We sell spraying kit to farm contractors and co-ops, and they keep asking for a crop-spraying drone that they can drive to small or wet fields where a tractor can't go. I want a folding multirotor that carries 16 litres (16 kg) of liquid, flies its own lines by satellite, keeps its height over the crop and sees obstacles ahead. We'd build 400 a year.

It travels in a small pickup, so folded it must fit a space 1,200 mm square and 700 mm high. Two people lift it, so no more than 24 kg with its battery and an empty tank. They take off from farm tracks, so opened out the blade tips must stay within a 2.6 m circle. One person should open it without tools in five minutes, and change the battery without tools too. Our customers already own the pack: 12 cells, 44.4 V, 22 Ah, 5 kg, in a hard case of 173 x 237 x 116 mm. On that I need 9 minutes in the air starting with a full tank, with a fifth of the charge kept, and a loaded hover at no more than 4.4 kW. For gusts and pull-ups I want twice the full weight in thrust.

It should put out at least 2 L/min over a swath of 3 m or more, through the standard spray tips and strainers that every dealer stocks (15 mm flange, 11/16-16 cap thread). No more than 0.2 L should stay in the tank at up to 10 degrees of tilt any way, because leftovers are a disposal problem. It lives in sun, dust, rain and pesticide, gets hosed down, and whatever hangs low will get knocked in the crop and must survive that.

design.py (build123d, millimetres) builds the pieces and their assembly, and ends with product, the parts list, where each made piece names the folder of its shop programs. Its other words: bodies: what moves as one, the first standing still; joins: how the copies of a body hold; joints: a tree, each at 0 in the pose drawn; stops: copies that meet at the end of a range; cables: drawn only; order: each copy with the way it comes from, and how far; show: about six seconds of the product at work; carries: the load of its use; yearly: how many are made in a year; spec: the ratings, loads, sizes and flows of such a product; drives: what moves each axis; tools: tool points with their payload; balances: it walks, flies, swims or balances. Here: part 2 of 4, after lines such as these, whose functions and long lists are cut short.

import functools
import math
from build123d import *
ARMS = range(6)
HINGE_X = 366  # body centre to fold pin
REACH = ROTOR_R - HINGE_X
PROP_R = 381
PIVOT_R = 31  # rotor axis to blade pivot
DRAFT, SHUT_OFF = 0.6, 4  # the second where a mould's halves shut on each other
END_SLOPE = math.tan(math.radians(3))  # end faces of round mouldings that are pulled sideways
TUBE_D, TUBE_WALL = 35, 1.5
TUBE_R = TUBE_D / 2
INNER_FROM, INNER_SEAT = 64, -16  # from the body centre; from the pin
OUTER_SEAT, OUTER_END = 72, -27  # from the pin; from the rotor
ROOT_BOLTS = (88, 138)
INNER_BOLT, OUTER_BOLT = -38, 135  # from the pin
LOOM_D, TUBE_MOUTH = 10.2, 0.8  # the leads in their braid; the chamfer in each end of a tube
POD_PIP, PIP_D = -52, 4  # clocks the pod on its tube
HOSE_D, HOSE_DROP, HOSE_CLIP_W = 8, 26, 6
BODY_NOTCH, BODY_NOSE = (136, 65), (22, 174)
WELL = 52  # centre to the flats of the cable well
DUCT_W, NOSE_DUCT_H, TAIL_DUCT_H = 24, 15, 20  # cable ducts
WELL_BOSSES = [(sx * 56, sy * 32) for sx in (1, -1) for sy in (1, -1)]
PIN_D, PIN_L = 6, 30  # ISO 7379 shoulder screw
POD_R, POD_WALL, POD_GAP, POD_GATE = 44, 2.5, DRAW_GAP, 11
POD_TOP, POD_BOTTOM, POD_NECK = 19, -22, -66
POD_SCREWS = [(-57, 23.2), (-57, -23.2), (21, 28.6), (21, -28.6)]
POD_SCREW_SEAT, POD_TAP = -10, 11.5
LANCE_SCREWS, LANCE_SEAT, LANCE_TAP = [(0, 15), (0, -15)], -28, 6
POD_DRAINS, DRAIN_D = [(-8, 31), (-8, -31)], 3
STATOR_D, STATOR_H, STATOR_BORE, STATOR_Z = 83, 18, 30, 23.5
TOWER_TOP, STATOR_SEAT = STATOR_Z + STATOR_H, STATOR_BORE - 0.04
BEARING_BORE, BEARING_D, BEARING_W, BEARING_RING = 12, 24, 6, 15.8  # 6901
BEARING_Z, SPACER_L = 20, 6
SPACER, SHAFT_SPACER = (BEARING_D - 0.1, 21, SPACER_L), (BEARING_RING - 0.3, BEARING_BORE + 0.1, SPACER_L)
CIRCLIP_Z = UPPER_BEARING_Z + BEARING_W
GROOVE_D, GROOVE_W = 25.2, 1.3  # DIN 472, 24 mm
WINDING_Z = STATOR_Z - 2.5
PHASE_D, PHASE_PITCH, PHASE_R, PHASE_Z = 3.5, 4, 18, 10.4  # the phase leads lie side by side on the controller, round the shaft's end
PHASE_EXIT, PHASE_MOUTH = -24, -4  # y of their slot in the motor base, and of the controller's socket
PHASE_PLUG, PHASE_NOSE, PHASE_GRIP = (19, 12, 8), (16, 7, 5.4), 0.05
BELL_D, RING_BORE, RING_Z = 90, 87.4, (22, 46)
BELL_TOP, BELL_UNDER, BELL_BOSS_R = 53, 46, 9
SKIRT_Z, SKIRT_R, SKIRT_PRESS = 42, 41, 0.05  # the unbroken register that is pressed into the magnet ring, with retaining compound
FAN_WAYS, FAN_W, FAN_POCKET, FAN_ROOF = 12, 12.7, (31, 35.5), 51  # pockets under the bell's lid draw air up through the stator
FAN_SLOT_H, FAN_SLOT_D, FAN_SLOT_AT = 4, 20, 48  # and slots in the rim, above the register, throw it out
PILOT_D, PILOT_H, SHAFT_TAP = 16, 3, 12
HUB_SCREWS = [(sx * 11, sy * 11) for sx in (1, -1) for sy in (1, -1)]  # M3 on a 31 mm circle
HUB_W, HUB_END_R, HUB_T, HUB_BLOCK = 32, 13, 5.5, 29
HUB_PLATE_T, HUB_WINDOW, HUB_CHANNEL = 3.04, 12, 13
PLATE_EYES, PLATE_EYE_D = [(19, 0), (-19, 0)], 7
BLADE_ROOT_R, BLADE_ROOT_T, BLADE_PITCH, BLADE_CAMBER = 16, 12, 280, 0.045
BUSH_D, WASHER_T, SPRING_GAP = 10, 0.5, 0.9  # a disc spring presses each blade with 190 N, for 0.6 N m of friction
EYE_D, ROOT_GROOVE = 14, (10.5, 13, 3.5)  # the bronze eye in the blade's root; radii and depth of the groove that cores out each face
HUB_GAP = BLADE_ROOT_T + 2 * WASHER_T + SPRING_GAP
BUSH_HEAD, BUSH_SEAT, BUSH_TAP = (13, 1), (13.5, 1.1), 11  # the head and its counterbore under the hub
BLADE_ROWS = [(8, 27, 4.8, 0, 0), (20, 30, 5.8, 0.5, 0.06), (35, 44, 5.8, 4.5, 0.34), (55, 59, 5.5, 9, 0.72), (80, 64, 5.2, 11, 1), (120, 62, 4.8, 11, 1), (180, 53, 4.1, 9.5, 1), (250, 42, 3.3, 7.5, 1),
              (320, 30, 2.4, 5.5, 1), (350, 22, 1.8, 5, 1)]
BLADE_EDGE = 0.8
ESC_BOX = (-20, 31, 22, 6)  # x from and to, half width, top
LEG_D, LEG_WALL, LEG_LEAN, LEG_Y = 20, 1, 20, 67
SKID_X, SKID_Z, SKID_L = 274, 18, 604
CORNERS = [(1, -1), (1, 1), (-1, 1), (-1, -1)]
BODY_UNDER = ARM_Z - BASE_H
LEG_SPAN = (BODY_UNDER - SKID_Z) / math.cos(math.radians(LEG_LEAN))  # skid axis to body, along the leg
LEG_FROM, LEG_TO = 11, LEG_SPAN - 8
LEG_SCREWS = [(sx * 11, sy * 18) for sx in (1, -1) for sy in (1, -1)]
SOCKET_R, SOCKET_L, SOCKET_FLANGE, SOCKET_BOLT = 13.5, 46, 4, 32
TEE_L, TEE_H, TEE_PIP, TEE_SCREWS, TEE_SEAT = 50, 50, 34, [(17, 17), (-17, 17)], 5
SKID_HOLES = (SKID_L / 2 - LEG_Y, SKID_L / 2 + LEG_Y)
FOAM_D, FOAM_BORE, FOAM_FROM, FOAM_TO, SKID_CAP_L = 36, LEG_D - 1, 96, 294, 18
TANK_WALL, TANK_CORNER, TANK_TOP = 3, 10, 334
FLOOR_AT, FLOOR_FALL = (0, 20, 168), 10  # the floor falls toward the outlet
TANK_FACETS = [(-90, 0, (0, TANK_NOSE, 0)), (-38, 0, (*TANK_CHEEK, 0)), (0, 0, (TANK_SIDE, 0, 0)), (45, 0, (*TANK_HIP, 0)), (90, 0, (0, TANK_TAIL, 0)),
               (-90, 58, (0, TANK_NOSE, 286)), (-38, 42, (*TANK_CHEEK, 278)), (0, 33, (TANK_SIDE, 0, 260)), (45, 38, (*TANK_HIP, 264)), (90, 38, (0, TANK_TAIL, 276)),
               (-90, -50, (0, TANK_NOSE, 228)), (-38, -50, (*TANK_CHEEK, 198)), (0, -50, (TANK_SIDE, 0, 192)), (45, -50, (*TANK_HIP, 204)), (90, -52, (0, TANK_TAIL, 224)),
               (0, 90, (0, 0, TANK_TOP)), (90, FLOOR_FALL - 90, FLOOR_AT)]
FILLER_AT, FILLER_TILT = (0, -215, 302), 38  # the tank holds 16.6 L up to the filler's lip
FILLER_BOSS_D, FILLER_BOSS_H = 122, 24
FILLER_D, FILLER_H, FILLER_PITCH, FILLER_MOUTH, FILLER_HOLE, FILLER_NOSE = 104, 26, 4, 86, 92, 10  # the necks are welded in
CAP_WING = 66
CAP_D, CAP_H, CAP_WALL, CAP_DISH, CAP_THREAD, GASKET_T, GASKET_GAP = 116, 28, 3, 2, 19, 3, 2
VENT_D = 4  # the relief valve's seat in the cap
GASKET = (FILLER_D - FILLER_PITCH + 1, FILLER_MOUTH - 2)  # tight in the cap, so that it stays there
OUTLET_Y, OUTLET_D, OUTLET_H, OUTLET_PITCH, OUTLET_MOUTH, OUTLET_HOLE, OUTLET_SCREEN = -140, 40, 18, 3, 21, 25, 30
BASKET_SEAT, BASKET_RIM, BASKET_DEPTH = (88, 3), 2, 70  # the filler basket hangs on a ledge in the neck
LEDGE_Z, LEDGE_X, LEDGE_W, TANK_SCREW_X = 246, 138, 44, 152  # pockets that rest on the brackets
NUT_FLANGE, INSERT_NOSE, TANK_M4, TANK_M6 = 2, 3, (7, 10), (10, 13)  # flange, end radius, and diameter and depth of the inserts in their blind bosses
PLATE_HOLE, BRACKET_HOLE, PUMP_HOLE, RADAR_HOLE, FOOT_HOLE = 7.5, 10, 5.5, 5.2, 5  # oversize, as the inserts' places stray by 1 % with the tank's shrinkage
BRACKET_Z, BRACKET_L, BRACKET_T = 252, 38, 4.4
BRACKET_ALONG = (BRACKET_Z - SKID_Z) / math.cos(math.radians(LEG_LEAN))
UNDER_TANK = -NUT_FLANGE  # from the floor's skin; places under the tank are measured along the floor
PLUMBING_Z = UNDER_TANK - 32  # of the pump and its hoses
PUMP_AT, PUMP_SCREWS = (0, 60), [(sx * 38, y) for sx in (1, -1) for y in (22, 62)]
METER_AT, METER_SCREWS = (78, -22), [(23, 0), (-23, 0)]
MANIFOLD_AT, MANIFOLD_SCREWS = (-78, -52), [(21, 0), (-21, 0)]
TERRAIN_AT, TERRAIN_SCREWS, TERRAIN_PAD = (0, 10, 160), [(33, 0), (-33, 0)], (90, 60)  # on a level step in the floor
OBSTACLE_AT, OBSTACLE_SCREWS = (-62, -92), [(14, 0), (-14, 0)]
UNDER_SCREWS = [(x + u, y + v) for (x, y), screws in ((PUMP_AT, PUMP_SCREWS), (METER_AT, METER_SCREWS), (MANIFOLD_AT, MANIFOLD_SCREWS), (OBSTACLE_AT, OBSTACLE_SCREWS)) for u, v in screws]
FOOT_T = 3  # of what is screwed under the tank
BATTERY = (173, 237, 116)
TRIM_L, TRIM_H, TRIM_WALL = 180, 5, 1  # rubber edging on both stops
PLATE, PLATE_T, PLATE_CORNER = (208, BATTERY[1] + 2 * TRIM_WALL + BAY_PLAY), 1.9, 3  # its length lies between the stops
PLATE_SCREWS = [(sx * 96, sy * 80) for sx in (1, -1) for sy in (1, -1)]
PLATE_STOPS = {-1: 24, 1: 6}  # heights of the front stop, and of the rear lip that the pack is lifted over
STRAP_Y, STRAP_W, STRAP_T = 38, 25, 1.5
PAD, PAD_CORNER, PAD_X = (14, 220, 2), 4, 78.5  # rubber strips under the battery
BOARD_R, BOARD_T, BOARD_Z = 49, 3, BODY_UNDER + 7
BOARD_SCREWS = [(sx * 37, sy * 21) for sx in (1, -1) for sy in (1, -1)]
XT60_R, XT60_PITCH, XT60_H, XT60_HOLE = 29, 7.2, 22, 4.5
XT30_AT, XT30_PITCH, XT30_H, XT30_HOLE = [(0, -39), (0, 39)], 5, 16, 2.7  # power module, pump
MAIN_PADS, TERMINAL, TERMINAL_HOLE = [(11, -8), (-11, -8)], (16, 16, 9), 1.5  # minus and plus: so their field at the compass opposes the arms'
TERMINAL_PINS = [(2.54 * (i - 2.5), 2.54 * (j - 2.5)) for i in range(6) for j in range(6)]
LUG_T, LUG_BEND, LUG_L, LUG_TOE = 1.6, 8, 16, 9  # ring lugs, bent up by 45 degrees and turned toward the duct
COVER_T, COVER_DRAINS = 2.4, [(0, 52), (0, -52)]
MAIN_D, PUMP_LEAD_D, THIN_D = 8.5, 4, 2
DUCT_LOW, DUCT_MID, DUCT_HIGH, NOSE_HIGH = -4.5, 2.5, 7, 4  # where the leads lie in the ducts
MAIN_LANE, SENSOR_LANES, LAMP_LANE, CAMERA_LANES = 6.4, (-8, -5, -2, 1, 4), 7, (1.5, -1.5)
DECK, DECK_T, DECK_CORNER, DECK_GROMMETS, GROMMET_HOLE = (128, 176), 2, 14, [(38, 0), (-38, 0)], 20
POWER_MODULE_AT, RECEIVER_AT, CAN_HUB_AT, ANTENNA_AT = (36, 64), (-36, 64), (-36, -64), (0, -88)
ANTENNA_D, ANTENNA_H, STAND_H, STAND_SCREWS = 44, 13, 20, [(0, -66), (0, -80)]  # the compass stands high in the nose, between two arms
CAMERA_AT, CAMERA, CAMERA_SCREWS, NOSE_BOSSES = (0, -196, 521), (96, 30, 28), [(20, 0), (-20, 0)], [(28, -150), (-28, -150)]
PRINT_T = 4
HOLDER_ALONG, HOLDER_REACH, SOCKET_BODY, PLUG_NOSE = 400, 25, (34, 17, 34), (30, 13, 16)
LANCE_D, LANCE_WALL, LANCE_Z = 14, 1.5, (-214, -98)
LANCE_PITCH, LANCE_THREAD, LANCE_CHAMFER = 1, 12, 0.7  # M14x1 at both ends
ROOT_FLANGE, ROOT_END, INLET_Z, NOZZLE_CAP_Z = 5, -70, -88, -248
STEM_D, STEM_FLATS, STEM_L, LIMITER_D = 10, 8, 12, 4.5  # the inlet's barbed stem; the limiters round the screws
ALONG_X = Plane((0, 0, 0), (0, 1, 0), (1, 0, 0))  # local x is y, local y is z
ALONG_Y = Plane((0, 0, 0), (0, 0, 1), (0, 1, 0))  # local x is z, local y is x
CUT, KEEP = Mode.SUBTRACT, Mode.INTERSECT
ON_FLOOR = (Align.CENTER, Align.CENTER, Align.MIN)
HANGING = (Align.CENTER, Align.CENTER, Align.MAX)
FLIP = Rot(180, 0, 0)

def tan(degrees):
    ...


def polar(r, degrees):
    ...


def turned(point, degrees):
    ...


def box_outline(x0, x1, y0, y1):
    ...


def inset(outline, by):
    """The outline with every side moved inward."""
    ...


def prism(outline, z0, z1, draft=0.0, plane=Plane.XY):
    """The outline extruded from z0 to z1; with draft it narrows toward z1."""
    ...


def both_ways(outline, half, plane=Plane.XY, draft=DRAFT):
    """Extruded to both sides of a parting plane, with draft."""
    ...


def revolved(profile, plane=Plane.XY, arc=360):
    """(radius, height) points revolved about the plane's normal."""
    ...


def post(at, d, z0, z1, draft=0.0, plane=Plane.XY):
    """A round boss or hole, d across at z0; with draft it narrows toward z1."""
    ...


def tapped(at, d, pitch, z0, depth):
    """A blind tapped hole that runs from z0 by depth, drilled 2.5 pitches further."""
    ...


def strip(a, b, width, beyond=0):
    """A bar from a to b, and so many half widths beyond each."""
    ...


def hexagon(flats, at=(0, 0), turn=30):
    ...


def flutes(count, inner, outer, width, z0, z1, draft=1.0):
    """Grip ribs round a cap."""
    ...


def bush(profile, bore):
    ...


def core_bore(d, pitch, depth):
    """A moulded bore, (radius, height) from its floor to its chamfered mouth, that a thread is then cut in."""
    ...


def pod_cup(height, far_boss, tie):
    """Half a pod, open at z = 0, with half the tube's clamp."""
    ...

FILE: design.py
def pod_shell_casting():
    """Lies upside down in the product."""
    with BuildPart() as part:
        add(pod_cup(-POD_BOTTOM, 11, 10.5))
        add([post(at, 8, -POD_BOTTOM - 1, -LANCE_SEAT, 3) for at in LANCE_SCREWS] + [revolved([(9, -POD_BOTTOM - 1), (12.5, -POD_BOTTOM - 1), (12, -LANCE_SEAT), (9.5, -LANCE_SEAT)])])
        add([prism(strip(polar(15, a), polar(36, a), 2.4), -POD_BOTTOM - 1, -POD_BOTTOM + 2, 5) for a in (-30, -10, 10, 30, 150, 170, 190, 210)])  # cooling ribs
        add([post(at, 7.6, -POD_SCREW_SEAT, -POD_BOTTOM + 1, -2) for at in POD_SCREWS[2:]] + [post(at, 4.5, 0, -POD_SCREW_SEAT + 0.01, -2) for at in POD_SCREWS], mode=CUT)
    return part.part


def make_pod_shell():
    with BuildPart() as part:
        add(pod_shell_casting())
        add([tapped(at, 3, 0.5, -LANCE_SEAT, -LANCE_TAP) for at in LANCE_SCREWS], mode=CUT)  # M3
        add([post(at, DRAIN_D, -POD_BOTTOM - 4, -POD_BOTTOM + 1) for at in POD_DRAINS], mode=CUT)
    return part.part


def bell_profile():
    """(radius, height) from the bore to the rim: of the underside, whose boss bears on the upper bearing, and of the top."""
    bore, spigot, boss, rim = BEARING_BORE / 2, (RING_BORE + SKIRT_PRESS) / 2, BEARING_RING / 2 - 0.15, BELL_D / 2
    under = [(bore, CIRCLIP_Z), (boss, CIRCLIP_Z), (boss, SKIRT_Z), (spigot - 0.3, SKIRT_Z), (spigot, SKIRT_Z + 0.5), (spigot, RING_Z[1]), (rim, RING_Z[1])]
    return under, [(bore, BELL_TOP), (20, BELL_TOP), (22, BELL_TOP - 0.4), (rim - 0.8, BELL_TOP - 0.4), (rim, BELL_TOP - 1.2)]


def make_bell():
    under, top = bell_profile()
    with BuildPart() as part:
        with BuildSketch(Plane.XZ):
            Polygon(*under, *top[::-1], align=None)
        revolve(axis=Axis.Z)
        with BuildSketch(Plane.XY.offset(SKIRT_Z)):
            Circle(SKIRT_R)
            Circle(BELL_BOSS_R, mode=CUT)
        extrude(amount=BELL_UNDER - SKIRT_Z, mode=CUT)
        with BuildSketch(Plane.XY.offset(SKIRT_Z)):
            with PolarLocations(sum(FAN_POCKET) / 2, FAN_WAYS):
                SlotCenterToCenter(FAN_POCKET[1] - FAN_POCKET[0], FAN_W)
        extrude(amount=FAN_ROOF - SKIRT_Z, mode=CUT)
        with BuildSketch(Plane.XY.offset(FAN_ROOF)):
            with PolarLocations(FAN_SLOT_AT, FAN_WAYS):
                Circle(FAN_SLOT_D / 2)
        extrude(amount=-FAN_SLOT_H, mode=CUT)
        with Locations(*[(x, y, BELL_TOP) for x, y in HUB_SCREWS]):
            Hole(1.5)  # M3
    return part.part


def shaft_profile():
    """From the lower end: the bearings' journal, the bell's press seat, and the head that pilots the hub."""
    r, end, top = BEARING_BORE / 2 + 0.003, BEARING_Z + 0.2, BELL_TOP + PILOT_H  # k5
    return [(r - 0.4, end), (r, end + 0.4), (r, CIRCLIP_Z + 0.2), (r + 0.015, CIRCLIP_Z + 0.6), (r + 0.015, BELL_TOP), (PILOT_D / 2 - 0.02, BELL_TOP), (PILOT_D / 2 - 0.02, top - 0.5), (PILOT_D / 2 - 0.5, top)]


def make_rotor_shaft():
    with BuildPart() as part:
        with BuildSketch(Plane.XZ):
            Polygon((0, shaft_profile()[0][1]), *shaft_profile(), (0, BELL_TOP + PILOT_H), align=None)
        revolve(axis=Axis.Z)
        add(tapped((0, 0), 5, 0.8, shaft_profile()[0][1], SHAFT_TAP), mode=CUT)  # M5
    return part.part


def plain_ring(outer, inner, length):
    with BuildPart() as part:
        with BuildSketch():
            Circle(outer / 2)
            Circle(inner / 2, mode=CUT)
        extrude(amount=length)
    return part.part


def make_bearing_spacer():
    return plain_ring(*SPACER)


def make_shaft_spacer():
    """Between the inner rings, so that the end screw clamps through solid metal and spares the balls."""
    return plain_ring(*SHAFT_SPACER)


def blade_bush_profile():
    """From the top, which lies flush with the hub plate: the journal, the press seat and the head. z = 0 is the hub's underside."""
    r, top, seat = BUSH_D / 2, HUB_T + HUB_GAP + HUB_PLATE_T, BUSH_SEAT[1]
    return [(r - 0.3, top), (r - 0.015, top - 0.3), (r - 0.015, HUB_T), (r + 0.015, HUB_T - 0.4), (r + 0.015, seat), (BUSH_HEAD[0] / 2, seat), (BUSH_HEAD[0] / 2, seat - BUSH_HEAD[1])]


def make_blade_bush():
    """The blade's pivot, borne in reamed bores of hub and plate: it takes 3 kN in double shear, and the screw none of it."""
    profile = blade_bush_profile()
    with BuildPart() as part:
        with BuildSketch(Plane.XZ):
            Polygon((0, profile[0][1]), *profile, (0, profile[-1][1]), align=None)
        revolve(axis=Axis.Z)
        add(tapped((0, 0), 5, 0.8, profile[0][1], -BUSH_TAP), mode=CUT)  # M5
    return part.part


def hub_outline():
    """Corners of the straight sides; a half circle closes each end."""
    return [(PIVOT_R, HUB_END_R), (HUB_BLOCK / 2, HUB_W / 2), (-HUB_BLOCK / 2, HUB_W / 2), (-PIVOT_R, HUB_END_R), (-PIVOT_R, -HUB_END_R), (-HUB_BLOCK / 2, -HUB_W / 2), (HUB_BLOCK / 2, -HUB_W / 2), (PIVOT_R, -HUB_END_R)]


def hub_sketch():
    with BuildSketch() as plan:
        Polygon(*hub_outline(), align=None)
        with Locations((PIVOT_R, 0), (-PIVOT_R, 0)):
            Circle(HUB_END_R)
        with Locations((PIVOT_R, 0), (-PIVOT_R, 0)):
            Circle(BUSH_D / 2, mode=CUT)
        with Locations(*HUB_SCREWS):
            Circle(1.7, mode=CUT)
    return plan.sketch


def make_hub():
    with BuildPart() as part:
        extrude(hub_sketch(), HUB_T + HUB_GAP)
        with Locations(*[(side * (HUB_BLOCK / 2 + 20), 0, HUB_T) for side in (1, -1)]):
            Box(40, 40, HUB_GAP, align=ON_FLOOR, mode=CUT)
        with Locations((0, 0, HUB_T)):
            Box(HUB_CHANNEL, 40, HUB_GAP, align=ON_FLOOR, mode=CUT)
        Hole(PILOT_D / 2)
        with Locations((PIVOT_R, 0, 0), (-PIVOT_R, 0, 0)):
            Cylinder(BUSH_SEAT[0] / 2, BUSH_SEAT[1], align=ON_FLOOR, mode=CUT)
    return part.part


def make_hub_plate():
    with BuildPart() as part:
        extrude(hub_sketch(), HUB_PLATE_T)
        Hole(HUB_WINDOW / 2)
        with Locations(*PLATE_EYES):
            Hole(PLATE_EYE_D / 2)
    return part.part


# ================================================================ blades; x from the pivot to the tip
def blade_row(x):
    """Chord, thickness, sweep and pitch angle at x, on a smooth curve through the rows."""
    rows = BLADE_ROWS
    k = max(i for i in range(len(rows) - 1) if rows[i][0] <= x)
    slope = lambda i, n: (rows[min(i + 1, len(rows) - 1)][n] - rows[max(i - 1, 0)][n]) / (rows[min(i + 1, len(rows) - 1)][0] - rows[max(i - 1, 0)][0])
    h = rows[k + 1][0] - rows[k][0]
    t = (x - rows[k][0]) / h
    chord, thick, sweep_back, share = [(1 + 2 * t) * (1 - t) ** 2 * rows[k][n] + t * (1 - t) ** 2 * h * slope(k, n) + t * t * (3 - 2 * t) * rows[k + 1][n] + t * t * (t - 1) * h * slope(k + 1, n) for n in range(1, 5)]
    return chord, thick, sweep_back, share * math.atan(BLADE_PITCH / (2 * math.pi * (x + PIVOT_R)))


def blade_point(x, along, side, hand):
    """A point of the section: along the chord from the leading edge (0 to 1), on the back (1), the face (-1) or the mean line (0)."""
    chord, thick, sweep_back, angle = blade_row(x)
    fullness = 2.6 * along**0.6 * (1 - along) ** 0.9 if 0 < along < 1 else 0
    camber = 4 * BLADE_CAMBER * chord * along * (1 - along) * min(max((x - 20) / 60, 0), 1)
    y = chord * (0.5 - along) * math.cos(angle)
    return x, hand * (y - sweep_back), y * math.tan(angle) + camber + side * (BLADE_EDGE + (thick - BLADE_EDGE) * fullness / 0.95) / 2


def blade_stations(count=25):
    first, last = BLADE_ROWS[0][0], PROP_R - PIVOT_R
    return [first + (last - first) * k / (count - 1) for k in range(count)]


def blade_moulding(hand):
    """hand 1 turns anticlockwise, seen from above. The eye's bore is cored small."""
    spots, top = (0, 0.06, 0.18, 0.36, 0.58, 0.8, 1), BLADE_ROOT_T / 2
    with BuildPart() as part:
        sections = []
        for x in blade_stations():
            back, face = ([blade_point(x, along, side, hand) for along in spots] for side in (1, -1))
            sections.append(Face(Wire([Edge.make_spline(back, parameters=spots), Edge.make_line(back[-1], face[-1]), Edge.make_spline(face, parameters=spots), Edge.make_line(face[0], back[0])])))
        loft(sections)
        add(revolved([(0, -top), (BLADE_ROOT_R - 0.15, -top), (BLADE_ROOT_R, 0), (BLADE_ROOT_R - 0.15, top), (0, top)], Plane.XY.rotated((0, 0, 180))))
        add([post((0, 0), EYE_D - 1, 0, side * BLADE_ROOT_T, -1) for side in (1, -1)], mode=CUT)
        inner, outer, depth = ROOT_GROOVE
        add([revolved([(inner, side * top), (inner + 0.4, side * (top - depth)), (outer - 0.4, side * (top - depth)), (outer, side * top)]) for side in (1, -1)], mode=CUT)
    return part.part


def blade(hand):
    """The root bears 16 MPa at the eye's edge hovering, and 49 MPa at 4,600 rpm, so that it stands a proof at twice that pull."""
    with BuildPart() as part:
        add(blade_moulding(hand))
        Hole(EYE_D / 2)
    return part.part


def make_blade_ccw():
    return blade(1)


def make_blade_cw():
    return blade(-1)


# ================================================================ landing gear
LEG_AXIS = Plane((0, 0, 0), (0, 1, 0), (tan(LEG_LEAN), 0, -1))  # down a right leg


def cross_pads(along):
    """Seats of a bolt that crosses a leg along y."""
    at = LEG_AXIS.z_dir * along
    return [post((at.Z, at.X), 11, side * 11, side * (SOCKET_R + 0.3), 20, ALONG_Y) for side in (1, -1)], post((at.Z, at.X), 4.3, -20, 20, plane=ALONG_Y)


def leg_socket_core():
    floor, r = LEG_SPAN - LEG_TO, LEG_D / 2 + 0.1
    with BuildPart() as core:
        add(revolved([(0, -8), (r - 1.4, -8), (r - 1.1, floor), (r, floor), (r + (SOCKET_L - floor) * tan(DRAFT), SOCKET_L - 0.5), (r + 1, SOCKET_L), (r + 1.1, SOCKET_L + 3), (0, SOCKET_L + 3)], LEG_AXIS))
        split(bisect_by=Plane.XY.offset(-3), keep=Keep.BOTTOM)
    return core.part


def leg_socket_moulding():
    """Origin where the leg's axis meets the body's underside."""
    pads, bolt = cross_pads(SOCKET_BOLT)
    with BuildPart() as part:
        add(revolved([(0, -8), (SOCKET_R, -8), (SOCKET_R, SOCKET_L - 2), (SOCKET_R - 1, SOCKET_L), (0, SOCKET_L)], LEG_AXIS))
        split(bisect_by=Plane.XY.offset(-1), keep=Keep.BOTTOM)
        add(both_ways(box_outline(-SOCKET_FLANGE, 0, -17, 17), 24, ALONG_Y) + pads)
        add([leg_socket_core(), bolt], mode=CUT)
    return part.part


def make_leg_socket():
    with BuildPart() as part:
        add(leg_socket_moulding())
        add([post(at, 4.5, -SOCKET_FLANGE - 1, 1) for at in LEG_SCREWS], mode=CUT)
    return part.part


def bracket_cores():
    r, half = LEG_D / 2 + 0.15, BRACKET_L / 2
    return [revolved([(0, 0), (r, 0), (r + half * tan(DRAFT), side * (half - 0.5)), (r + 0.8, side * half), (r + 0.9, side * (half + 3)), (0, side * (half + 3))], LEG_AXIS) for side in (1, -1)]


def bracket_screw_x():
    return TANK_SCREW_X - (SKID_X - (BRACKET_Z - SKID_Z) * tan(LEG_LEAN))


def tank_bracket_moulding():
    """Origin on the leg's axis; the shelf reaches in under the tank's ledge."""
    pads, bolt = cross_pads(0)
    half, top, tip = BRACKET_L / 2, LEDGE_Z - NUT_FLANGE - BRACKET_Z, bracket_screw_x() - 10
    with BuildPart() as part:
        add(revolved([(0, -half), (SOCKET_R - 1, -half), (SOCKET_R, 2 - half), (SOCKET_R, half - 2), (SOCKET_R - 1, half), (0, half)], LEG_AXIS))
        add(both_ways(box_outline(top - BRACKET_T, top, tip, 0), 12, ALONG_Y))
        add(both_ways([(top - 1, tip + 21), (top - BRACKET_T, tip + 21), (-21, -6), (top - 1, -6)], 2, ALONG_Y) + both_ways([(top - 1, tip + 28), (10, -15), (top - 1, -8)], 2, ALONG_Y) + pads)
        add([*bracket_cores(), bolt], mode=CUT)
    return part.part


def make_tank_bracket():
    with BuildPart() as part:
        add(tank_bracket_moulding())
        add(post((bracket_screw_x(), 0), BRACKET_HOLE, -20, 0), mode=CUT)
    return part.part


def make_tee_half():
    """The skid lies along x and the leg along y; two of these clamp both, each with a head and a nut."""
    lean = SOCKET_R * END_SLOPE
    up_leg = Plane((0, 0, 0), (-1, 0, 0), (0, 1, 0))
    with BuildPart() as part:
        add(revolved([(0, -TEE_L / 2), (SOCKET_R, lean - TEE_L / 2), (SOCKET_R, TEE_L / 2 - lean), (0, TEE_L / 2)], ALONG_X, 180))
        add(revolved([(0, 0), (SOCKET_R - 0.2, 0), (SOCKET_R - 0.2, TEE_H - lean), (0, TEE_H)], up_leg, 180))
        add([prism([(-22, 5), (22, 5), (22, 19), (11, 38), (-11, 38), (-22, 19)], 0, 3, 2)] + [post(at, 12, 0, TEE_SEAT + 3, 2) for at in TEE_SCREWS])
        add([post((0, 0), LEG_D, -TEE_L, TEE_L, plane=ALONG_X), revolved([(0, 0), (LEG_D / 2, 0), (LEG_D / 2, TEE_H + 1), (0, TEE_H + 1)], up_leg)], mode=CUT)
        add([post((0, y), PIP_D, LEG_D / 2 + 1, LEG_D / 2 - 1.2, 5) for y in (0, TEE_PIP)])  # lock the skid and the leg
        add([post(at, 4.4, 0, TEE_SEAT) for at in TEE_SCREWS] + [post(TEE_SCREWS[0], 8, TEE_SEAT, SOCKET_R, -2), prism(hexagon(7.1, TEE_SCREWS[1]), TEE_SEAT, SOCKET_R, -1)], mode=CUT)
        split(bisect_by=Plane.XY.offset(POD_GAP))
    return part.part


def leg_holes():
    """Distance from the leg's lower end, diameter, and whether the hole runs along the skid."""
    return [(TEE_PIP - LEG_FROM, PIP_D + 0.2, False), (BRACKET_ALONG - LEG_FROM, 4.2, True), (LEG_SPAN - SOCKET_BOLT - LEG_FROM, 4.2, True)]


def make_leg():
    with BuildPart() as part:
        add(plain_ring(LEG_D, LEG_D - 2 * LEG_WALL, LEG_TO - LEG_FROM))
        add([post((z, 0), d, -LEG_D, LEG_D, plane=ALONG_Y) if lengthwise else post((0, z), d, -LEG_D, LEG_D, plane=ALONG_X) for z, d, lengthwise in leg_holes()], mode=CUT)
    return part.part


def make_skid():
    with BuildPart() as part:
        add(plain_ring(LEG_D, LEG_D - 2 * LEG_WALL, SKID_L))
        add([post((0, z), PIP_D + 0.2, -LEG_D, LEG_D, plane=ALONG_X) for z in SKID_HOLES], mode=CUT)
    return part.part


def make_skid_sleeve():
    return plain_ring(FOAM_D, FOAM_BORE, FOAM_TO - FOAM_FROM)


def make_skid_cap():
    seat, r = SKID_L / 2 - FOAM_TO, FOAM_D / 2 - 0.3
    with BuildPart() as part:
        add(revolved([(0, 0), (r, 0), (r - 0.5, SKID_CAP_L), (0, SKID_CAP_L)]))
        fillet(part.edges().sort_by(Axis.Z)[-1], 11)
        add([post((0, 0), LEG_D + 0.1, 0, seat), post((0, 0), 15, seat, SKID_CAP_L - 4, 8)], mode=CUT)
    return part.part


# ================================================================ tank
FILLER = Plane(FILLER_AT, (1, 0, 0), (0, -tan(FILLER_TILT), 1))
FILLER_SEAT = FILLER.offset(FILLER_BOSS_H)
FLOOR = Pos(*FLOOR_AT) * Rot(FLOOR_FALL, 0, 0)
OUTLET = Plane(FLOOR * Pos(0, OUTLET_Y, 0) * FLIP)
# Places of the inserts; z points out of the tank.
UNIT_INSERTS = [FLOOR * Pos(x, y, 0) * FLIP for x, y in UNDER_SCREWS] + [Pos(*TERRAIN_AT) * Pos(x, y, 0) * FLIP for x, y in TERRAIN_SCREWS]
PLATE_INSERTS = [Pos(x, y, TANK_TOP) for x, y in PLATE_SCREWS]
LEDGE_INSERTS = [Pos(sx * TANK_SCREW_X, sy * LEG_Y, LEDGE_Z) * FLIP for sx, sy in CORNERS]
TANK_INSERTS = [(place, TANK_M4) for place in UNIT_INSERTS + PLATE_INSERTS] + [(place, TANK_M6) for place in LEDGE_INSERTS]

@functools.cache
def tank_form(wall=0):
    """The tank's outside, or with wall the room in it."""
    with BuildPart() as core:
        with Locations(FLOOR_AT):
            Box(600, 600, 600)
        for bearing, rise, (x, y, z) in TANK_FACETS:
            for side in (1, -1) if abs(bearing) < 90 and abs(rise) < 90 else (1,):
                (nx, ny), (flat, nz) = polar(1, bearing), polar(1, rise)
                normal = Vector(side * nx * flat, ny * flat, nz)
                split(bisect_by=Plane(Vector(side * x, y, z) - normal * TANK_CORNER, z_dir=normal), keep=Keep.BOTTOM)
    with BuildPart() as pocket:
        add(prism(box_outline(-LEDGE_W / 2 - wall, LEDGE_W / 2 + wall, FLOOR_AT[2] - 40, LEDGE_Z + wall), LEDGE_X - wall, LEDGE_X + 60, 0, ALONG_X))
        fillet(pocket.edges(), 6 + wall)
    with BuildPart() as boss:
        add(post((0, 0), FILLER_BOSS_D - 2 * wall, wall - 36, FILLER_BOSS_H - wall))
        fillet(boss.edges().sort_by(Axis.Z)[-1], 6 - wall)
    with BuildPart() as step:
        (_, y, z), (width, length) = TERRAIN_AT, TERRAIN_PAD
        add(prism(inset(box_outline(-width / 2, width / 2, y - length, y + length / 2), wall * tan(30)), z + wall, z + 30, -30))
        fillet(step.edges(), 6 - wall)
    with BuildPart() as form:
        add(core.part.solid().offset_3d(None, TANK_CORNER - wall, kind=Kind.ARC))
        add(FILLER.location * boss.part)
        on_boss = lambda point: abs(math.hypot(point.X, point.Y) - FILLER_BOSS_D / 2 + wall) < 0.01 and point.Z < FILLER_BOSS_H - 7
        fillet([edge for edge in form.edges() if edge.geom_type != GeomType.LINE and on_boss(FILLER.to_local_coords(edge @ 0.5))], 3 + wall)
        add(step.part)
        add([Rot(0, 0, 90 - 90 * sx) * Pos(0, sy * LEG_Y) * pocket.part for sx, sy in CORNERS], mode=CUT)
    return form.part


def insert_rooms(wall=0):
    """The mould's loose pins, or with wall the blind bosses that grow over them."""
    rooms = []
    for place, (d, depth) in TANK_INSERTS:
        with BuildPart() as room:
            add(post((0, 0), d + 2 * wall, 0, -depth - wall))
            fillet(room.edges().sort_by(Axis.Z)[0], INSERT_NOSE + wall)
        rooms.append(place * room.part)
    return rooms


def make_tank():
    """Only the filler and the outlet pierce its wall."""
    with BuildPart() as part:  # its inserts are melted into the bosses after moulding
        add(tank_form())
        add(tank_form(TANK_WALL), mode=CUT)
        add(insert_rooms(TANK_WALL))
        add(insert_rooms(), mode=CUT)
        add([post((0, 0), d, -TANK_WALL - 2, 1, plane=seat) for d, seat in ((FILLER_HOLE, FILLER_SEAT), (OUTLET_HOLE, OUTLET))], mode=CUT)
    return part.part


def neck_profile(d, pitch, height, hole, nose=0):
    """(radius, height) round the outside, from the sealing face to the spigot that locates the neck for spin welding."""
    lead, spigot = d / 2 - 0.7 * pitch, hole / 2 - 0.05
    start = [(lead, height - nose), (d / 2, height - nose - 0.5)] if nose else [(d / 2, height - 0.7 * pitch)]  # a plain nose guides a large cap on
    return [(lead, height), *start, (d / 2, 0), (spigot, 0), (spigot, -TANK_WALL)]


def filler_neck_profile():
    return neck_profile(FILLER_D, FILLER_PITCH, FILLER_H, FILLER_HOLE, FILLER_NOSE)


def outlet_neck_profile():
    return neck_profile(OUTLET_D, OUTLET_PITCH, OUTLET_H, OUTLET_HOLE)


def make_filler_neck():
    with BuildPart() as part:
        add(bush(filler_neck_profile(), FILLER_MOUTH))
        with Locations((0, 0, FILLER_H)):
            Cylinder(BASKET_SEAT[0] / 2, BASKET_SEAT[1], align=HANGING, mode=CUT)
    return part.part


def make_outlet_neck():
    return bush(outlet_neck_profile(), OUTLET_MOUTH)


def filler_cap_moulding():
    r, inside = FILLER_D / 2, CAP_H - CAP_WALL
    with BuildPart() as part:
        with BuildSketch(Plane.XZ):
            Polygon((r + 3.2, 0), (r + 2.7, CAP_H - 4), (r - 1, CAP_H), (38, CAP_H), (36, CAP_H - CAP_DISH), (VENT_D / 2, CAP_H - CAP_DISH), (VENT_D / 2, inside - CAP_DISH), (37.5, inside - CAP_DISH), (39.5, inside), *core_bore(FILLER_D, FILLER_PITCH, inside), align=None)
        revolve(axis=Axis.Z)
        add(flutes(18, r + 2, CAP_D / 2, 3, 0, CAP_H - 5))
        add([prism(box_outline(-2.2, 2.2, side * (r + 2), side * CAP_WING), 0, CAP_H - 5, 1) for side in (1, -1)])
        add([prism(box_outline(side * 4, side * 37, -1.5, 1.5), CAP_H - CAP_DISH - 0.5, CAP_H, 2) for side in (1, -1)])
    return part.part


def make_filler_cap():
    with BuildPart() as part:
        add(filler_cap_moulding())
        Cylinder(FILLER_D / 2, CAP_THREAD, align=ON_FLOOR, mode=CUT)  # M104x4
    return part.part


def make_filler_gasket():
    return plain_ring(*GASKET, GASKET_T)


def plate_slots():
    """Centre, size and corner radius of the strap slots and the lightening windows."""
    straps = [((sx * (BATTERY[0] / 2 + 1.5), sy * STRAP_Y), (4, STRAP_W + 3), 1.9) for sx in (1, -1) for sy in (1, -1)]
    return straps + [((sx * 40, y), (62, 56), 10) for sx in (1, -1) for y in (-76, 0, 76)]


def make_battery_plate():
    """Its ends are bent up on a radius of one thickness, and stop the pack both ways."""
    (width, length), t = PLATE, PLATE_T
    with BuildPart() as part:
        with BuildSketch(ALONG_X) as section:
            (front, rear), half = (t + PLATE_STOPS[end] for end in (-1, 1)), length / 2
            Polygon((-half - t, 0), (half + t, 0), (half + t, rear), (half, rear), (half, t), (-half, t), (-half, front), (-half - t, front), align=None)
            for level, radius in ((t, t), (0, 2 * t)):
                fillet(section.vertices().filter_by(lambda v: abs(v.Y - level) < 0.01), radius)
        extrude(amount=width / 2, both=True)
        fillet(part.edges().filter_by(Axis.Y).filter_by(lambda edge: edge.center().Z > 3 * t), PLATE_CORNER)
        with BuildSketch():
            for at, size, radius in plate_slots():
                with Locations(at):
                    RectangleRounded(*size, radius)
            with Locations(*PLATE_SCREWS):
                Circle(PLATE_HOLE / 2)
        extrude(amount=t, mode=CUT)
    return part.part


# ================================================================ spray lance
def make_lance_root():
    """Silicone, so that a knocked lance gives. It hangs from z = 0."""
    end = ROOT_END - LANCE_SEAT
    with BuildPart() as part:
        with BuildSketch():
            SlotOverall(2 * LANCE_SCREWS[0][1] + 11, 24, rotation=90)
            with Locations(*LANCE_SCREWS):
                Circle(LIMITER_D / 2, mode=CUT)
        extrude(amount=-ROOT_FLANGE)
        add(revolved([(0, -1), (11.5, -1), (11, -ROOT_FLANGE - 2), (8.5, end), (0, end)]))
        with BuildSketch():  # its flats keep the lance from turning
            Circle(STEM_D / 2 - 0.2)
            Rectangle(STEM_D, STEM_FLATS - 0.4, mode=KEEP)
        extrude(amount=end, mode=CUT)
        add(post((0, 0), 13.4, 0, end + STEM_L, 1), mode=CUT)
    return part.part


def make_lance():
    r, length, c = LANCE_D / 2, LANCE_Z[1] - LANCE_Z[0], LANCE_CHAMFER
    return bush([(r - c, length), (r, length - c), (r, c), (r - c, 0)], LANCE_D - 2 * LANCE_WALL)


# ================================================================ boards and brackets
def make_power_board():
    with BuildPart() as part:
        with BuildSketch():
            Circle(BOARD_R)
            with Locations(*BOARD_SCREWS):
                Circle(1.6, mode=CUT)
            with Locations(*[turned((XT60_R, side * XT60_PITCH / 2), 60 * k) for k in ARMS for side in (1, -1)]):
                Circle(XT60_HOLE / 2, mode=CUT)
            with Locations(*[(x + side * XT30_PITCH / 2, y) for x, y in XT30_AT for side in (1, -1)]):
                Circle(XT30_HOLE / 2, mode=CUT)
            with Locations(*[(x + u, y + v) for x, y in MAIN_PADS for u, v in TERMINAL_PINS]):
                Circle(TERMINAL_HOLE / 2, mode=CUT)
        extrude(amount=BOARD_T)
    return part.part


def duct_grommet(height, leads):
    """Squeezed between the body's halves; z runs out of the duct, and y up."""
    w, h = DUCT_W / 2 + 0.8, height / 2 + 0.75  # it is slit to each hole, so that leads go in with their plugs on
    with BuildPart() as part:
        add([prism([(w, 0), (w - 1, h), (1 - w, h), (-w, 0), (1 - w, -h), (w - 1, -h)], 0, -8, DRAFT), prism(box_outline(-w - 2, w + 2, -h - 0.5, h + 0.5), 0, 2, 5)])
        add([post(at, d, 2, -8, -DRAFT) for at, d in leads], mode=CUT)
    return part.part


def make_tail_grommet():
    return duct_grommet(TAIL_DUCT_H, [((x, DUCT_LOW), MAIN_D) for x in (MAIN_LANE, -MAIN_LANE)] + [((0, DUCT_MID), PUMP_LEAD_D)] + [((-x, DUCT_HIGH), THIN_D) for x in (*SENSOR_LANES, LAMP_LANE)])


def make_nose_grommet():
    return duct_grommet(NOSE_DUCT_H, [((x, NOSE_HIGH), THIN_D) for x in CAMERA_LANES])


def make_battery_pad():
    with BuildPart() as part:
        with BuildSketch():
            RectangleRounded(*PAD[:2], PAD_CORNER)
        extrude(amount=PAD[2])
    return part.part


def make_board_cover():
    """z = 0 is the body's underside."""
    with BuildPart() as part:
        with BuildSketch():
            Polygon(*hexagon(2 * WELL + 8), align=None)
            with Locations(*WELL_BOSSES):
                Circle(6)
                Circle(1.7, mode=CUT)
            with Locations(*COVER_DRAINS):
                Circle(DRAIN_D / 2, mode=CUT)
        extrude(amount=-COVER_T)
        with BuildSketch():  # a spigot in the well
            Polygon(*hexagon(2 * WELL), align=None)
            Polygon(*hexagon(2 * WELL - 4), align=None, mode=CUT)
        extrude(amount=2.5)
        add([post(at, 7, 0, BOARD_Z - BODY_UNDER, 1) for at in BOARD_SCREWS])
        add([post(at, 2.4, -1.1, BOARD_Z - BODY_UNDER) for at in BOARD_SCREWS], mode=CUT)
    return part.part


def make_deck():
    with BuildPart() as part:
        with BuildSketch():
            RectangleRounded(*DECK, DECK_CORNER)
            with Locations(*WELL_BOSSES, *STAND_SCREWS):
                Circle(1.7, mode=CUT)
            with Locations(*DECK_GROMMETS):
                Circle(GROMMET_HOLE / 2, mode=CUT)
        extrude(amount=DECK_T)
    return part.part


def make_antenna_stand():
    """z = 0 is the deck's top."""
    with BuildPart() as part:
        with BuildSketch(Plane.XY.offset(STAND_H - 2)):
            with Locations(ANTENNA_AT):
                Circle(ANTENNA_D / 2 - 4)
        extrude(amount=2)
        with BuildSketch():
            SlotCenterPoint([(a + b) / 2 for a, b in zip(*STAND_SCREWS)], STAND_SCREWS[0], 9)
        extrude(amount=STAND_H)
        add([post(at, 2.4, 0, 10) for at in STAND_SCREWS], mode=CUT)
    return part.part


def make_camera_bracket():
    """z = 0 is the body's underside."""
    wall, shelf, front = -BODY_NOSE[1] - 0.5, CAMERA_AT[2] - CAMERA[2] / 2 - BODY_UNDER, CAMERA_AT[1] - 9
    with BuildPart() as part:
        with BuildSketch(ALONG_X):
            Polygon((NOSE_BOSSES[0][1] + 7, 0), (wall, 0), (wall, shelf), (front, shelf), (front, shelf - PRINT_T), (wall - PRINT_T - 5, shelf - PRINT_T), (wall - PRINT_T, shelf - PRINT_T - 5),
                    (wall - PRINT_T, 0), (wall, -PRINT_T), (NOSE_BOSSES[0][1] + 7, -PRINT_T), align=None)
        extrude(amount=NOSE_BOSSES[0][0] + 6, both=True)
        add([post(at, 3.4, -PRINT_T, 0) for at in NOSE_BOSSES] + [post((x, CAMERA_AT[1]), 3.4, shelf - PRINT_T, shelf) for x, _ in CAMERA_SCREWS], mode=CUT)
    return part.part


RADAR_FACE = Plane((0, -14, 0), (1, 0, 0), (0, -1, tan(FLOOR_FALL)))  # upright under the sloping floor
RADAR_DROP, RADAR_SHEET, RADAR_W, RADAR_EDGE = 28, 3.04, 44, 8


def make_radar_bracket():
    """Hangs from z = 0, and is bent on a radius of one thickness; the radar is screwed to the front of its upright."""
    t, length = RADAR_SHEET, RADAR_DROP + RADAR_EDGE
    on_face = lambda drop, back: tuple(RADAR_FACE.from_local_coords((0, -drop, -back)))[1:]
    heel, throat = on_face(0, 0), on_face(t * tan(45 - FLOOR_FALL / 2), t)
    with BuildPart() as part:
        with BuildSketch(ALONG_X) as section:
            Polygon((RADAR_EDGE, 0), heel, on_face(length, 0), on_face(length, t), throat, (RADAR_EDGE, -t), align=None)
            for corner, radius in ((throat, t), (heel, 2 * t)):
                fillet(section.vertices().sort_by_distance(corner)[0], radius)
        extrude(amount=RADAR_W / 2, both=True)
        add([post(at, RADAR_HOLE, -t, 0) for at in OBSTACLE_SCREWS] + [post((x, -RADAR_DROP), 3.4, 1, -t - 1, plane=RADAR_FACE) for x, _ in OBSTACLE_SCREWS], mode=CUT)
    return part.part


def make_plug_holder():
    """A slit collar on the leg, along z, with a pocket for the main socket."""
    w, t, _ = SOCKET_BODY
    with BuildPart() as part:
        with BuildSketch():
            Circle(SOCKET_R)
            with Locations((0, HOLDER_REACH - 2)):
                RectangleRounded(w + 6, t + 11, 3)
            with Locations((0, -17)):
                Rectangle(9.5, 12)
            Circle(LEG_D / 2, mode=CUT)
            with Locations((0, -17)):
                Rectangle(1.5, 16, mode=CUT)
            with Locations((0, HOLDER_REACH + 0.25)):  # the socket is bonded to the wall nearest the leg
                Rectangle(w + 0.6, t + 0.6, mode=CUT)
        extrude(amount=20)
        add(post((-18, 10), 3.4, -6, 6, plane=ALONG_X), mode=CUT)
    return part.part


# ================================================================ standard parts
def screw(d, length, head, key, sink):
    with BuildPart() as part:
        add(revolved([(0, -length), (d * 0.38, -length), (d / 2, d * 0.12 - length), (d / 2, 0), *head, (0, head[-1][1])]))
        add(prism(hexagon(key), head[-1][1] - sink, head[-1][1]), mode=CUT)
    return part.part


def cap_screw(d, length):
    """ISO 4762"""
    r, key = {3: (2.75, 2.5), 4: (3.5, 3), 5: (4.25, 4)}[d]
    return screw(d, length, [(r, 0), (r, 0.9 * d), (r - 0.1 * d, d)], key, d / 2)


def button_screw(d, length):
    """ISO 7380"""
    r, key = {3: (2.85, 2), 4: (3.8, 2.5), 5: (4.75, 3), 6: (5.25, 4)}[d]
    return screw(d, length, [(r, 0), (r, 0.08 * d), (0.9 * r, 0.22 * d), (0.68 * r, 0.43 * d), (0.62 * key, 0.55 * d)], key, d / 3)


def tapping_screw(length):
    with BuildPart() as part:
        add(revolved([(0, -length), (0.3, -length), (1.45, 2.3 - length), (1.45, 0), (2.75, 0), (2.75, 1.4), (1.8, 2.4), (0, 2.4)]))
        add([prism(strip(polar(1.4, a), polar(1.4, a + 180), 0.6), 1.2, 2.4) for a in (0, 90)], mode=CUT)
    return part.part


def lock_nut(d):
    """ISO 10511"""
    flats, body, height = {3: (5.5, 2.4, 4), 4: (7, 3.2, 5), 5: (8, 4.7, 6.2)}[d]
    with BuildPart() as part:
        add([prism(hexagon(flats), 0, body), post((0, 0), 0.94 * flats, body, height, 15)])
        Hole(d / 2)
    return part.part


def brass_insert(d, length):
    with BuildPart() as part:
        Cylinder((d + 1) / 2, length, align=HANGING)
        Hole(d / 2)
    return part.part


def tank_insert(d, body, length):
    """Blind, with a flange that stands off the tank; z = 0 is the tank's skin."""
    with BuildPart() as part:  # its knurl and grooves are left off
        add(revolved([(d / 2, NUT_FLANGE), ((body + d) / 2, NUT_FLANGE), ((body + d) / 2, 0), (body / 2, 0), (body / 2, -length), (0, -length), (0, 2 - length), (d / 2, 2 - length)]))
        fillet(part.edges().sort_by(Axis.Z)[0], INSERT_NOSE)
    return part.part


def make_hose_clamp():
    """Pinched shut; z runs along the hose."""
    r, band = MAIN_HOSE_D / 2, 0.6
    with BuildPart() as part:
        with BuildSketch():
            Circle(r + band)
            with Locations((0, -r - 1)):
                RectangleRounded(5, 4, 1)
                RectangleRounded(5 - 2 * band, 4 - 2 * band, 0.4, mode=CUT)
            Circle(r, mode=CUT)
        extrude(amount=3.5, both=True)
    return part.part


def make_edge_trim():
    """z = 0 is the sheet's edge."""
    with BuildPart() as part:
        with BuildSketch(ALONG_X):
            with Locations((0, TRIM_WALL - TRIM_H / 2)):
                RectangleRounded(PLATE_T + 2 * TRIM_WALL, TRIM_H, 0.8)
            Rectangle(PLATE_T, TRIM_H, align=(Align.CENTER, Align.MAX), mode=CUT)
        extrude(amount=TRIM_L / 2, both=True)
    return part.part


def make_terminal():
    with BuildPart() as part:
        Box(*TERMINAL, align=ON_FLOOR)
        add(post((0, 0), 6, 1, TERMINAL[2]), mode=CUT)
        with Locations(*TERMINAL_PINS):
            Box(1.12, 1.12, BOARD_T + 0.5, align=HANGING)  # their corners bite into the holes' plating
    return part.part


LUG_BARREL = Plane((0, LUG_BEND, LUG_T / 2), (1, 0, 0), (0, 1, 1))


def make_cable_lug():
    with BuildPart() as part:
        with BuildSketch():
            Circle(6)
            Rectangle(12, LUG_BEND + 1, align=(Align.CENTER, Align.MIN))
            Circle(3.2, mode=CUT)
        extrude(amount=LUG_T)
        add(revolved([(0, 0), (0.8, 0), (MAIN_D / 2, 6), (MAIN_D / 2, LUG_L), (0, LUG_L)], LUG_BARREL))
    return part.part


def make_fold_pin():
    """ISO 7379; z = 0 is the shoulder's end."""
    r = PIN_D / 2 - 0.01
    with BuildPart() as part:
        add(revolved([(0, -9.5), (2.5, -9.5), (2.5, -2.4), (1.93, -2.4), (1.93, 0), (r, 0), (r, PIN_L), (5, PIN_L), (5, PIN_L + 4), (4.5, PIN_L + 4.5), (0, PIN_L + 4.5)]))
        add(prism(hexagon(3), PIN_L + 2.1, PIN_L + 4.5), mode=CUT)
    return part.part


def make_circlip():
    outer, gap = GROOVE_D / 2, 5.2
    with BuildPart() as part:
        with BuildSketch():
            Circle(outer)
            with Locations((0, -0.5)):
                Circle(outer - 2.1, mode=CUT)
            with Locations((4.6, -9.5), (-4.6, -9.5)):
                Circle(2.3)
                Circle(1, mode=CUT)
            Circle(outer, mode=KEEP)
            Rectangle(gap, 2 * outer, align=(Align.CENTER, Align.MAX), mode=CUT)
        extrude(amount=GROOVE_W - 0.1)
    return part.part


def make_disc_spring():
    """DIN 2093 C 20, at its free height of 1.15."""
    return revolved([(10, 0), (10, 0.5), (5.1, 1.15), (5.1, 0.65)])


def make_limiter():
    """Lets a screw be tightened on a soft flange, which it squeezes by 15 %."""
    return bush([(LIMITER_D / 2, 0), (LIMITER_D / 2, 0.75 - ROOT_FLANGE), (3.75, 0.75 - ROOT_FLANGE), (3.75, -ROOT_FLANGE)], 3.2)


def make_grommet():
    r = GROMMET_HOLE / 2
    with BuildPart() as part:
        add(revolved([(7.5, 2), (r + 1.7, 2), (r + 2.5, 1.2), (r + 2.5, 0), (r, 0), (r, -DECK_T), (r + 2.5, -DECK_T), (r + 2.5, -DECK_T - 1.2), (r + 1.7, -DECK_T - 2), (7.5, -DECK_T - 2)]))
    return part.part


# ================================================================ bought units
def carbon_tube(start, end, bolts, pips=()):
    """Roll-wrapped, and delivered cut and drilled, with its mouths chamfered and sealed."""
    with BuildPart() as part:
        with BuildSketch(ALONG_X.offset(start)):
            Circle(TUBE_R)
            Circle(TUBE_R - TUBE_WALL, mode=CUT)
        extrude(amount=end - start)
        chamfer(part.edges().filter_by(GeomType.CIRCLE).group_by(SortBy.RADIUS)[0], TUBE_MOUTH)
        add([post((x, 0), d, -TUBE_D, TUBE_D) for x, d in bolts] + [post((x, 0), PIP_D + 0.2, 0, TUBE_D) for x in pips], mode=CUT)
    return part.part


def make_inner_tube():
    return carbon_tube(INNER_FROM, HINGE_X + INNER_SEAT, [*((x, 4.1) for x in ROOT_BOLTS), (HINGE_X + INNER_BOLT, 5.1)])


def make_outer_tube():
    return carbon_tube(OUTER_SEAT, REACH + OUTER_END, [(OUTER_BOLT, 5.1)], [REACH + POD_PIP])


def make_stator():
    """36 wound teeth round a spoked hub."""
    with BuildPart() as part:
        with BuildSketch(Plane.XY.offset(STATOR_Z)):
            Circle(STATOR_D / 2)
            Circle(STATOR_BORE / 2, mode=CUT)
            with PolarLocations(21, 6, 30):
                Circle(3.4, mode=CUT)
        extrude(amount=STATOR_H)
        add(revolved([(25.5, STATOR_Z), (27, WINDING_Z), (38, WINDING_Z), (39.5, STATOR_Z), (39.5, TOWER_TOP), (38, TOWER_TOP + 1.8), (27, TOWER_TOP + 1.8), (25.5, TOWER_TOP)]))
        add([prism(strip(polar(28.5, 10 * k + 5), polar(STATOR_D, 10 * k + 5), 1), STATOR_Z - 3, TOWER_TOP + 3) for k in range(36)], mode=CUT)
    return part.part


def make_magnet_ring():
    """A steel yoke with 40 magnets."""
    with BuildPart() as part:
        with BuildSketch(Plane.XY.offset(RING_Z[0])):
            Circle(BELL_D / 2)
            Circle(RING_BORE / 2, mode=CUT)
        extrude(amount=RING_Z[1] - RING_Z[0])
        add([prism(strip(polar(STATOR_D / 2 + 0.5, 9 * k), polar(RING_BORE / 2 + 0.2, 9 * k), 5.2), STATOR_Z, TOWER_TOP) for k in range(40)])
    return part.part


def phase_nose(grip=0):
    """One corner is cut off, as a key."""
    w, h = (PHASE_NOSE[0] - grip) / 2, (PHASE_NOSE[2] - grip) / 2
    return prism([(PHASE_Z + z, PHASE_R + x) for z, x in ((-h, -w), (h, -w), (h, w - 2), (h - 2, w), (-h, w))], PHASE_MOUTH, PHASE_MOUTH - PHASE_NOSE[1], plane=ALONG_Y)


def make_phase_plug():
    w, length, h = PHASE_PLUG
    with BuildPart() as part:
        add([prism(box_outline(PHASE_R - w / 2, PHASE_R + w / 2, PHASE_MOUTH, PHASE_MOUTH + length), PHASE_Z - h / 2, PHASE_Z + h / 2), phase_nose()])
    return part.part


def make_speed_controller():
    """The motor's socket stands on its top, above the shell's rim."""
    (x0, x1, half, top), (w, _, h) = ESC_BOX, PHASE_PLUG
    with BuildPart() as part:
        add(prism([(x0, -half), (x1 - 9, -half), (x1, 9 - half), (x1, half - 9), (x1 - 9, half), (x0, half)], POD_BOTTOM + 3, top))
        add(prism(box_outline(PHASE_R - w / 2, PHASE_R + w / 2, PHASE_MOUTH - PHASE_NOSE[1] - 3, PHASE_MOUTH), top, PHASE_Z + h / 2))
        add(phase_nose(PHASE_GRIP), mode=CUT)
    return part.part


def rounded_box(size, radius=3, edge=1):
    with BuildPart() as part:
        with BuildSketch():
            RectangleRounded(*size[:2], radius)
        extrude(amount=size[2])
        chamfer(part.faces().sort_by(Axis.Z)[-1].edges(), edge)
    return part.part


def make_antenna():
    with BuildPart() as part:
        Cylinder(ANTENNA_D / 2, ANTENNA_H, align=ON_FLOOR)
        fillet(part.edges().sort_by(Axis.Z)[-1], 5)
    return part.part


def board_plug(pitch, hole, width, height):
    """A keyed power plug in its socket, whose pins are soldered into the board."""
    half = pitch * 1.05
    with BuildPart() as part:
        add(prism([(-width / 2, -half), (width / 2, -half), (width / 2, half - 2.5), (width / 2 - 2.5, half), (2.5 - width / 2, half), (-width / 2, half - 2.5)], 0, height))
        add([post((0, side * pitch / 2), hole - 0.2, 0, -BOARD_T - 1) for side in (1, -1)])
        add([prism(box_outline(side * (width / 2 - 0.5), side * width, -half + 2, half - 4), height - 6, height - 2) for side in (1, -1)], mode=CUT)
    return part.part


def make_main_socket():
    with BuildPart() as part:
        add(rounded_box(SOCKET_BODY))
        add(rounded_box(PLUG_NOSE), mode=CUT)
    return part.part


def make_battery_plug():
    with BuildPart() as part:
        add([Rot(180, 0, 0) * rounded_box((*SOCKET_BODY[:2], 20)), rounded_box(PLUG_NOSE)])
    return part.part


def make_battery():
    w, length, h = BATTERY
    with BuildPart() as part:
        Box(w, length, h, align=ON_FLOOR)
        fillet(part.edges().filter_by(Axis.Z), 12)
        chamfer(part.faces().sort_by(Axis.Z)[-1].edges(), 2)
        with BuildSketch(Plane.XY.offset(h - 34)):  # handle
            with Locations((0, length / 2)):
                RectangleRounded(100, 56, 12)
                RectangleRounded(80, 40, 6, mode=CUT)
        extrude(amount=14)
    return part.part


def make_strap():
    w, h = BATTERY[0], BATTERY[2] + PAD[2] + PLATE_T
    with BuildPart() as part:
        with BuildSketch(Plane.XZ):
            with Locations((0, h / 2)):
                RectangleRounded(w + 2 * STRAP_T, h + 2 * STRAP_T, STRAP_T + 0.4)
                RectangleRounded(w, h, 0.4, mode=CUT)
        extrude(amount=STRAP_W / 2, both=True)
    return part.part


def make_camera():
    """Origin in its middle; a lens between two lamps."""
    w, depth, h = CAMERA
    front = Plane.XZ.offset(depth / 2 - 8)
    with BuildPart() as part:
        with BuildSketch(Plane.XZ.offset(-depth / 2)):
            RectangleRounded(w, h, 10)
        extrude(amount=depth - 8)
        chamfer(part.faces().sort_by(Axis.Y)[0].edges(), 2)
        add([post((x, 0), d, -1, out, 8, front) for x, d, out in ((-33, 23, 6), (0, 20, 11), (33, 23, 6))])
        add([post((x, 0), d, out - 2, out, -30, front) for x, d, out in ((-33, 16, 6), (0, 11, 11), (33, 16, 6))], mode=CUT)
        add([post(at, 3, -h / 2, 8 - h / 2) for at in CAMERA_SCREWS], mode=CUT)
    return part.part


def foot(screws, width):
    """The flange by which a unit hangs under the tank."""
    with BuildPart() as flange:
        with BuildSketch():
            SlotCenterToCenter(math.dist(*screws), width)
            with Locations(*screws):
                Circle(FOOT_HOLE / 2, mode=CUT)
        extrude(amount=-FOOT_T)
    return flange.part


PORT_Z, PUMP_PORT_Y, MAIN_HOSE_D, MAIN_HOSE_BORE = PLUMBING_Z - UNDER_TANK, -15, 12, 8


def barb(at, root, tip, plane):
    """A spigot for the main hose, 5 % over its bore, with two barbs."""
    way, r = math.copysign(1, tip - root), MAIN_HOSE_BORE / 2 * 1.05
    teeth = [(r + rise, tip - way * back) for back, rise in ((10, 0), (10, 0.4), (5, 0), (5, 0.4), (0, -0.5))]
    return revolved([(0, root), (r, root), *teeth, (0, tip)], Plane(plane.from_local_coords((*at, 0)), plane.x_dir, plane.z_dir))


def make_pump():
    with BuildPart() as part:
        with BuildSketch():
            with Locations((0, 42)):
                RectangleRounded(92, 56, 6)
            with Locations(*PUMP_SCREWS):
                Circle(PUMP_HOLE / 2, mode=CUT)
        extrude(amount=-FOOT_T)
        add([revolved([(0, 10), (29.5, 10), (29.5, 68), (26, 72), (0, 72)], ALONG_Y).moved(Pos(0, 0, PORT_Z)), Pos(0, -13, PORT_Z - 27) * rounded_box((56, 48, 54), 8)])
        add([barb((PUMP_PORT_Y, PORT_Z), 0, side * 46, ALONG_X) for side in (1, -1)])
        add(post((0, PUMP_PORT_Y - 6), 18, PORT_Z - 26, PORT_Z - 35, 5))  # the bypass valve's cap
        add([post((PORT_Z, 0), 42, 16, 60, plane=ALONG_Y), post((PORT_Z, 0), 8, -4, 66, plane=ALONG_Y), post((PORT_Z, 0), 3, 65, 73, plane=ALONG_Y), post((PORT_Z, 0), 26, -6, 6, plane=ALONG_Y), post((PUMP_PORT_Y, PORT_Z), 6, -49, 49, plane=ALONG_X)], mode=CUT)
    return part.part


def make_pump_rotor():
    with BuildPart() as part:
        add([post((PORT_Z, 0), 41, 17, 59.9, plane=ALONG_Y), post((PORT_Z, 0), 7.96, 0, 65.9, plane=ALONG_Y), post((PORT_Z + 2, 0), 20, -5, 5.9, plane=ALONG_Y)])  # rotor, shaft, eccentric
    return part.part


def make_flow_meter():
    with BuildPart() as part:
        add([foot(METER_SCREWS, 13), post((0, 0), 32, -1, PORT_Z - 9), *(barb((PORT_Z, 0), 0, side * 34, ALONG_Y) for side in (1, -1))])
        add(post((PORT_Z, 0), 6, -37, 37, plane=ALONG_Y), mode=CUT)
    return part.part


BRANCH_Y, BRANCH_Z, BRANCH_X = 7, -14, 16


def make_manifold():
    with BuildPart() as part:
        add([foot(MANIFOLD_SCREWS, 13), Pos(0, 0, PORT_Z - 8) * rounded_box((18, 28, 7 - PORT_Z)), barb((PORT_Z, 0), 0, 32, ALONG_Y)])
        add([post((side * BRANCH_Y, BRANCH_Z), 13, -BRANCH_X, BRANCH_X, plane=ALONG_X) for side in (1, -1)])
        add([post((side * BRANCH_Y, BRANCH_Z), HOSE_D + 0.1, -BRANCH_X, BRANCH_X, plane=ALONG_X) for side in (1, -1)] + [post((PORT_Z, 0), 6, 0, 35, plane=ALONG_Y), post((0, 0), 10, PORT_Z - 4, BRANCH_Z + 2)], mode=CUT)
    return part.part


def make_outlet():
    """A hose elbow with its seal and strainer, which swivels until its nut is tight; z runs out of the tank's floor. The 0.3 mm screen over its windows is left off"""
    r, port = OUTLET_D / 2 - 2, -PLUMBING_Z
    with BuildPart() as part:
        add(revolved([(r, OUTLET_H), (r, OUTLET_H + 3), (7, OUTLET_H + 3), (7, port + 7), (0, port + 7), (0, port + 3), (4, port + 3), (4, OUTLET_H + 1), (9, OUTLET_H), (9, 1 - OUTLET_SCREEN), (0, 1 - OUTLET_SCREEN),
                      (0, -OUTLET_SCREEN), (10, -OUTLET_SCREEN), (10, OUTLET_H)]))
        add(barb((0, port), 5, 28, ALONG_X))
        add([post((0, port), 6, 0, 31, plane=ALONG_X)] + [prism(strip(polar(11, a), polar(11, a + 180), 7), 3 - OUTLET_SCREEN, -1) for a in range(0, 180, 60)], mode=CUT)
    return part.part


def make_outlet_nut():
    r, seat = OUTLET_D / 2, OUTLET_H + 3
    with BuildPart() as part:
        add(revolved([(r, 3), (r + 3.5, 3), (r + 3.5, seat + 2), (r + 2.5, seat + 3), (12, seat + 3), (12, seat), (r, seat)]))
        add(flutes(12, r + 2, r + 5, 3, 3, seat))
    return part.part
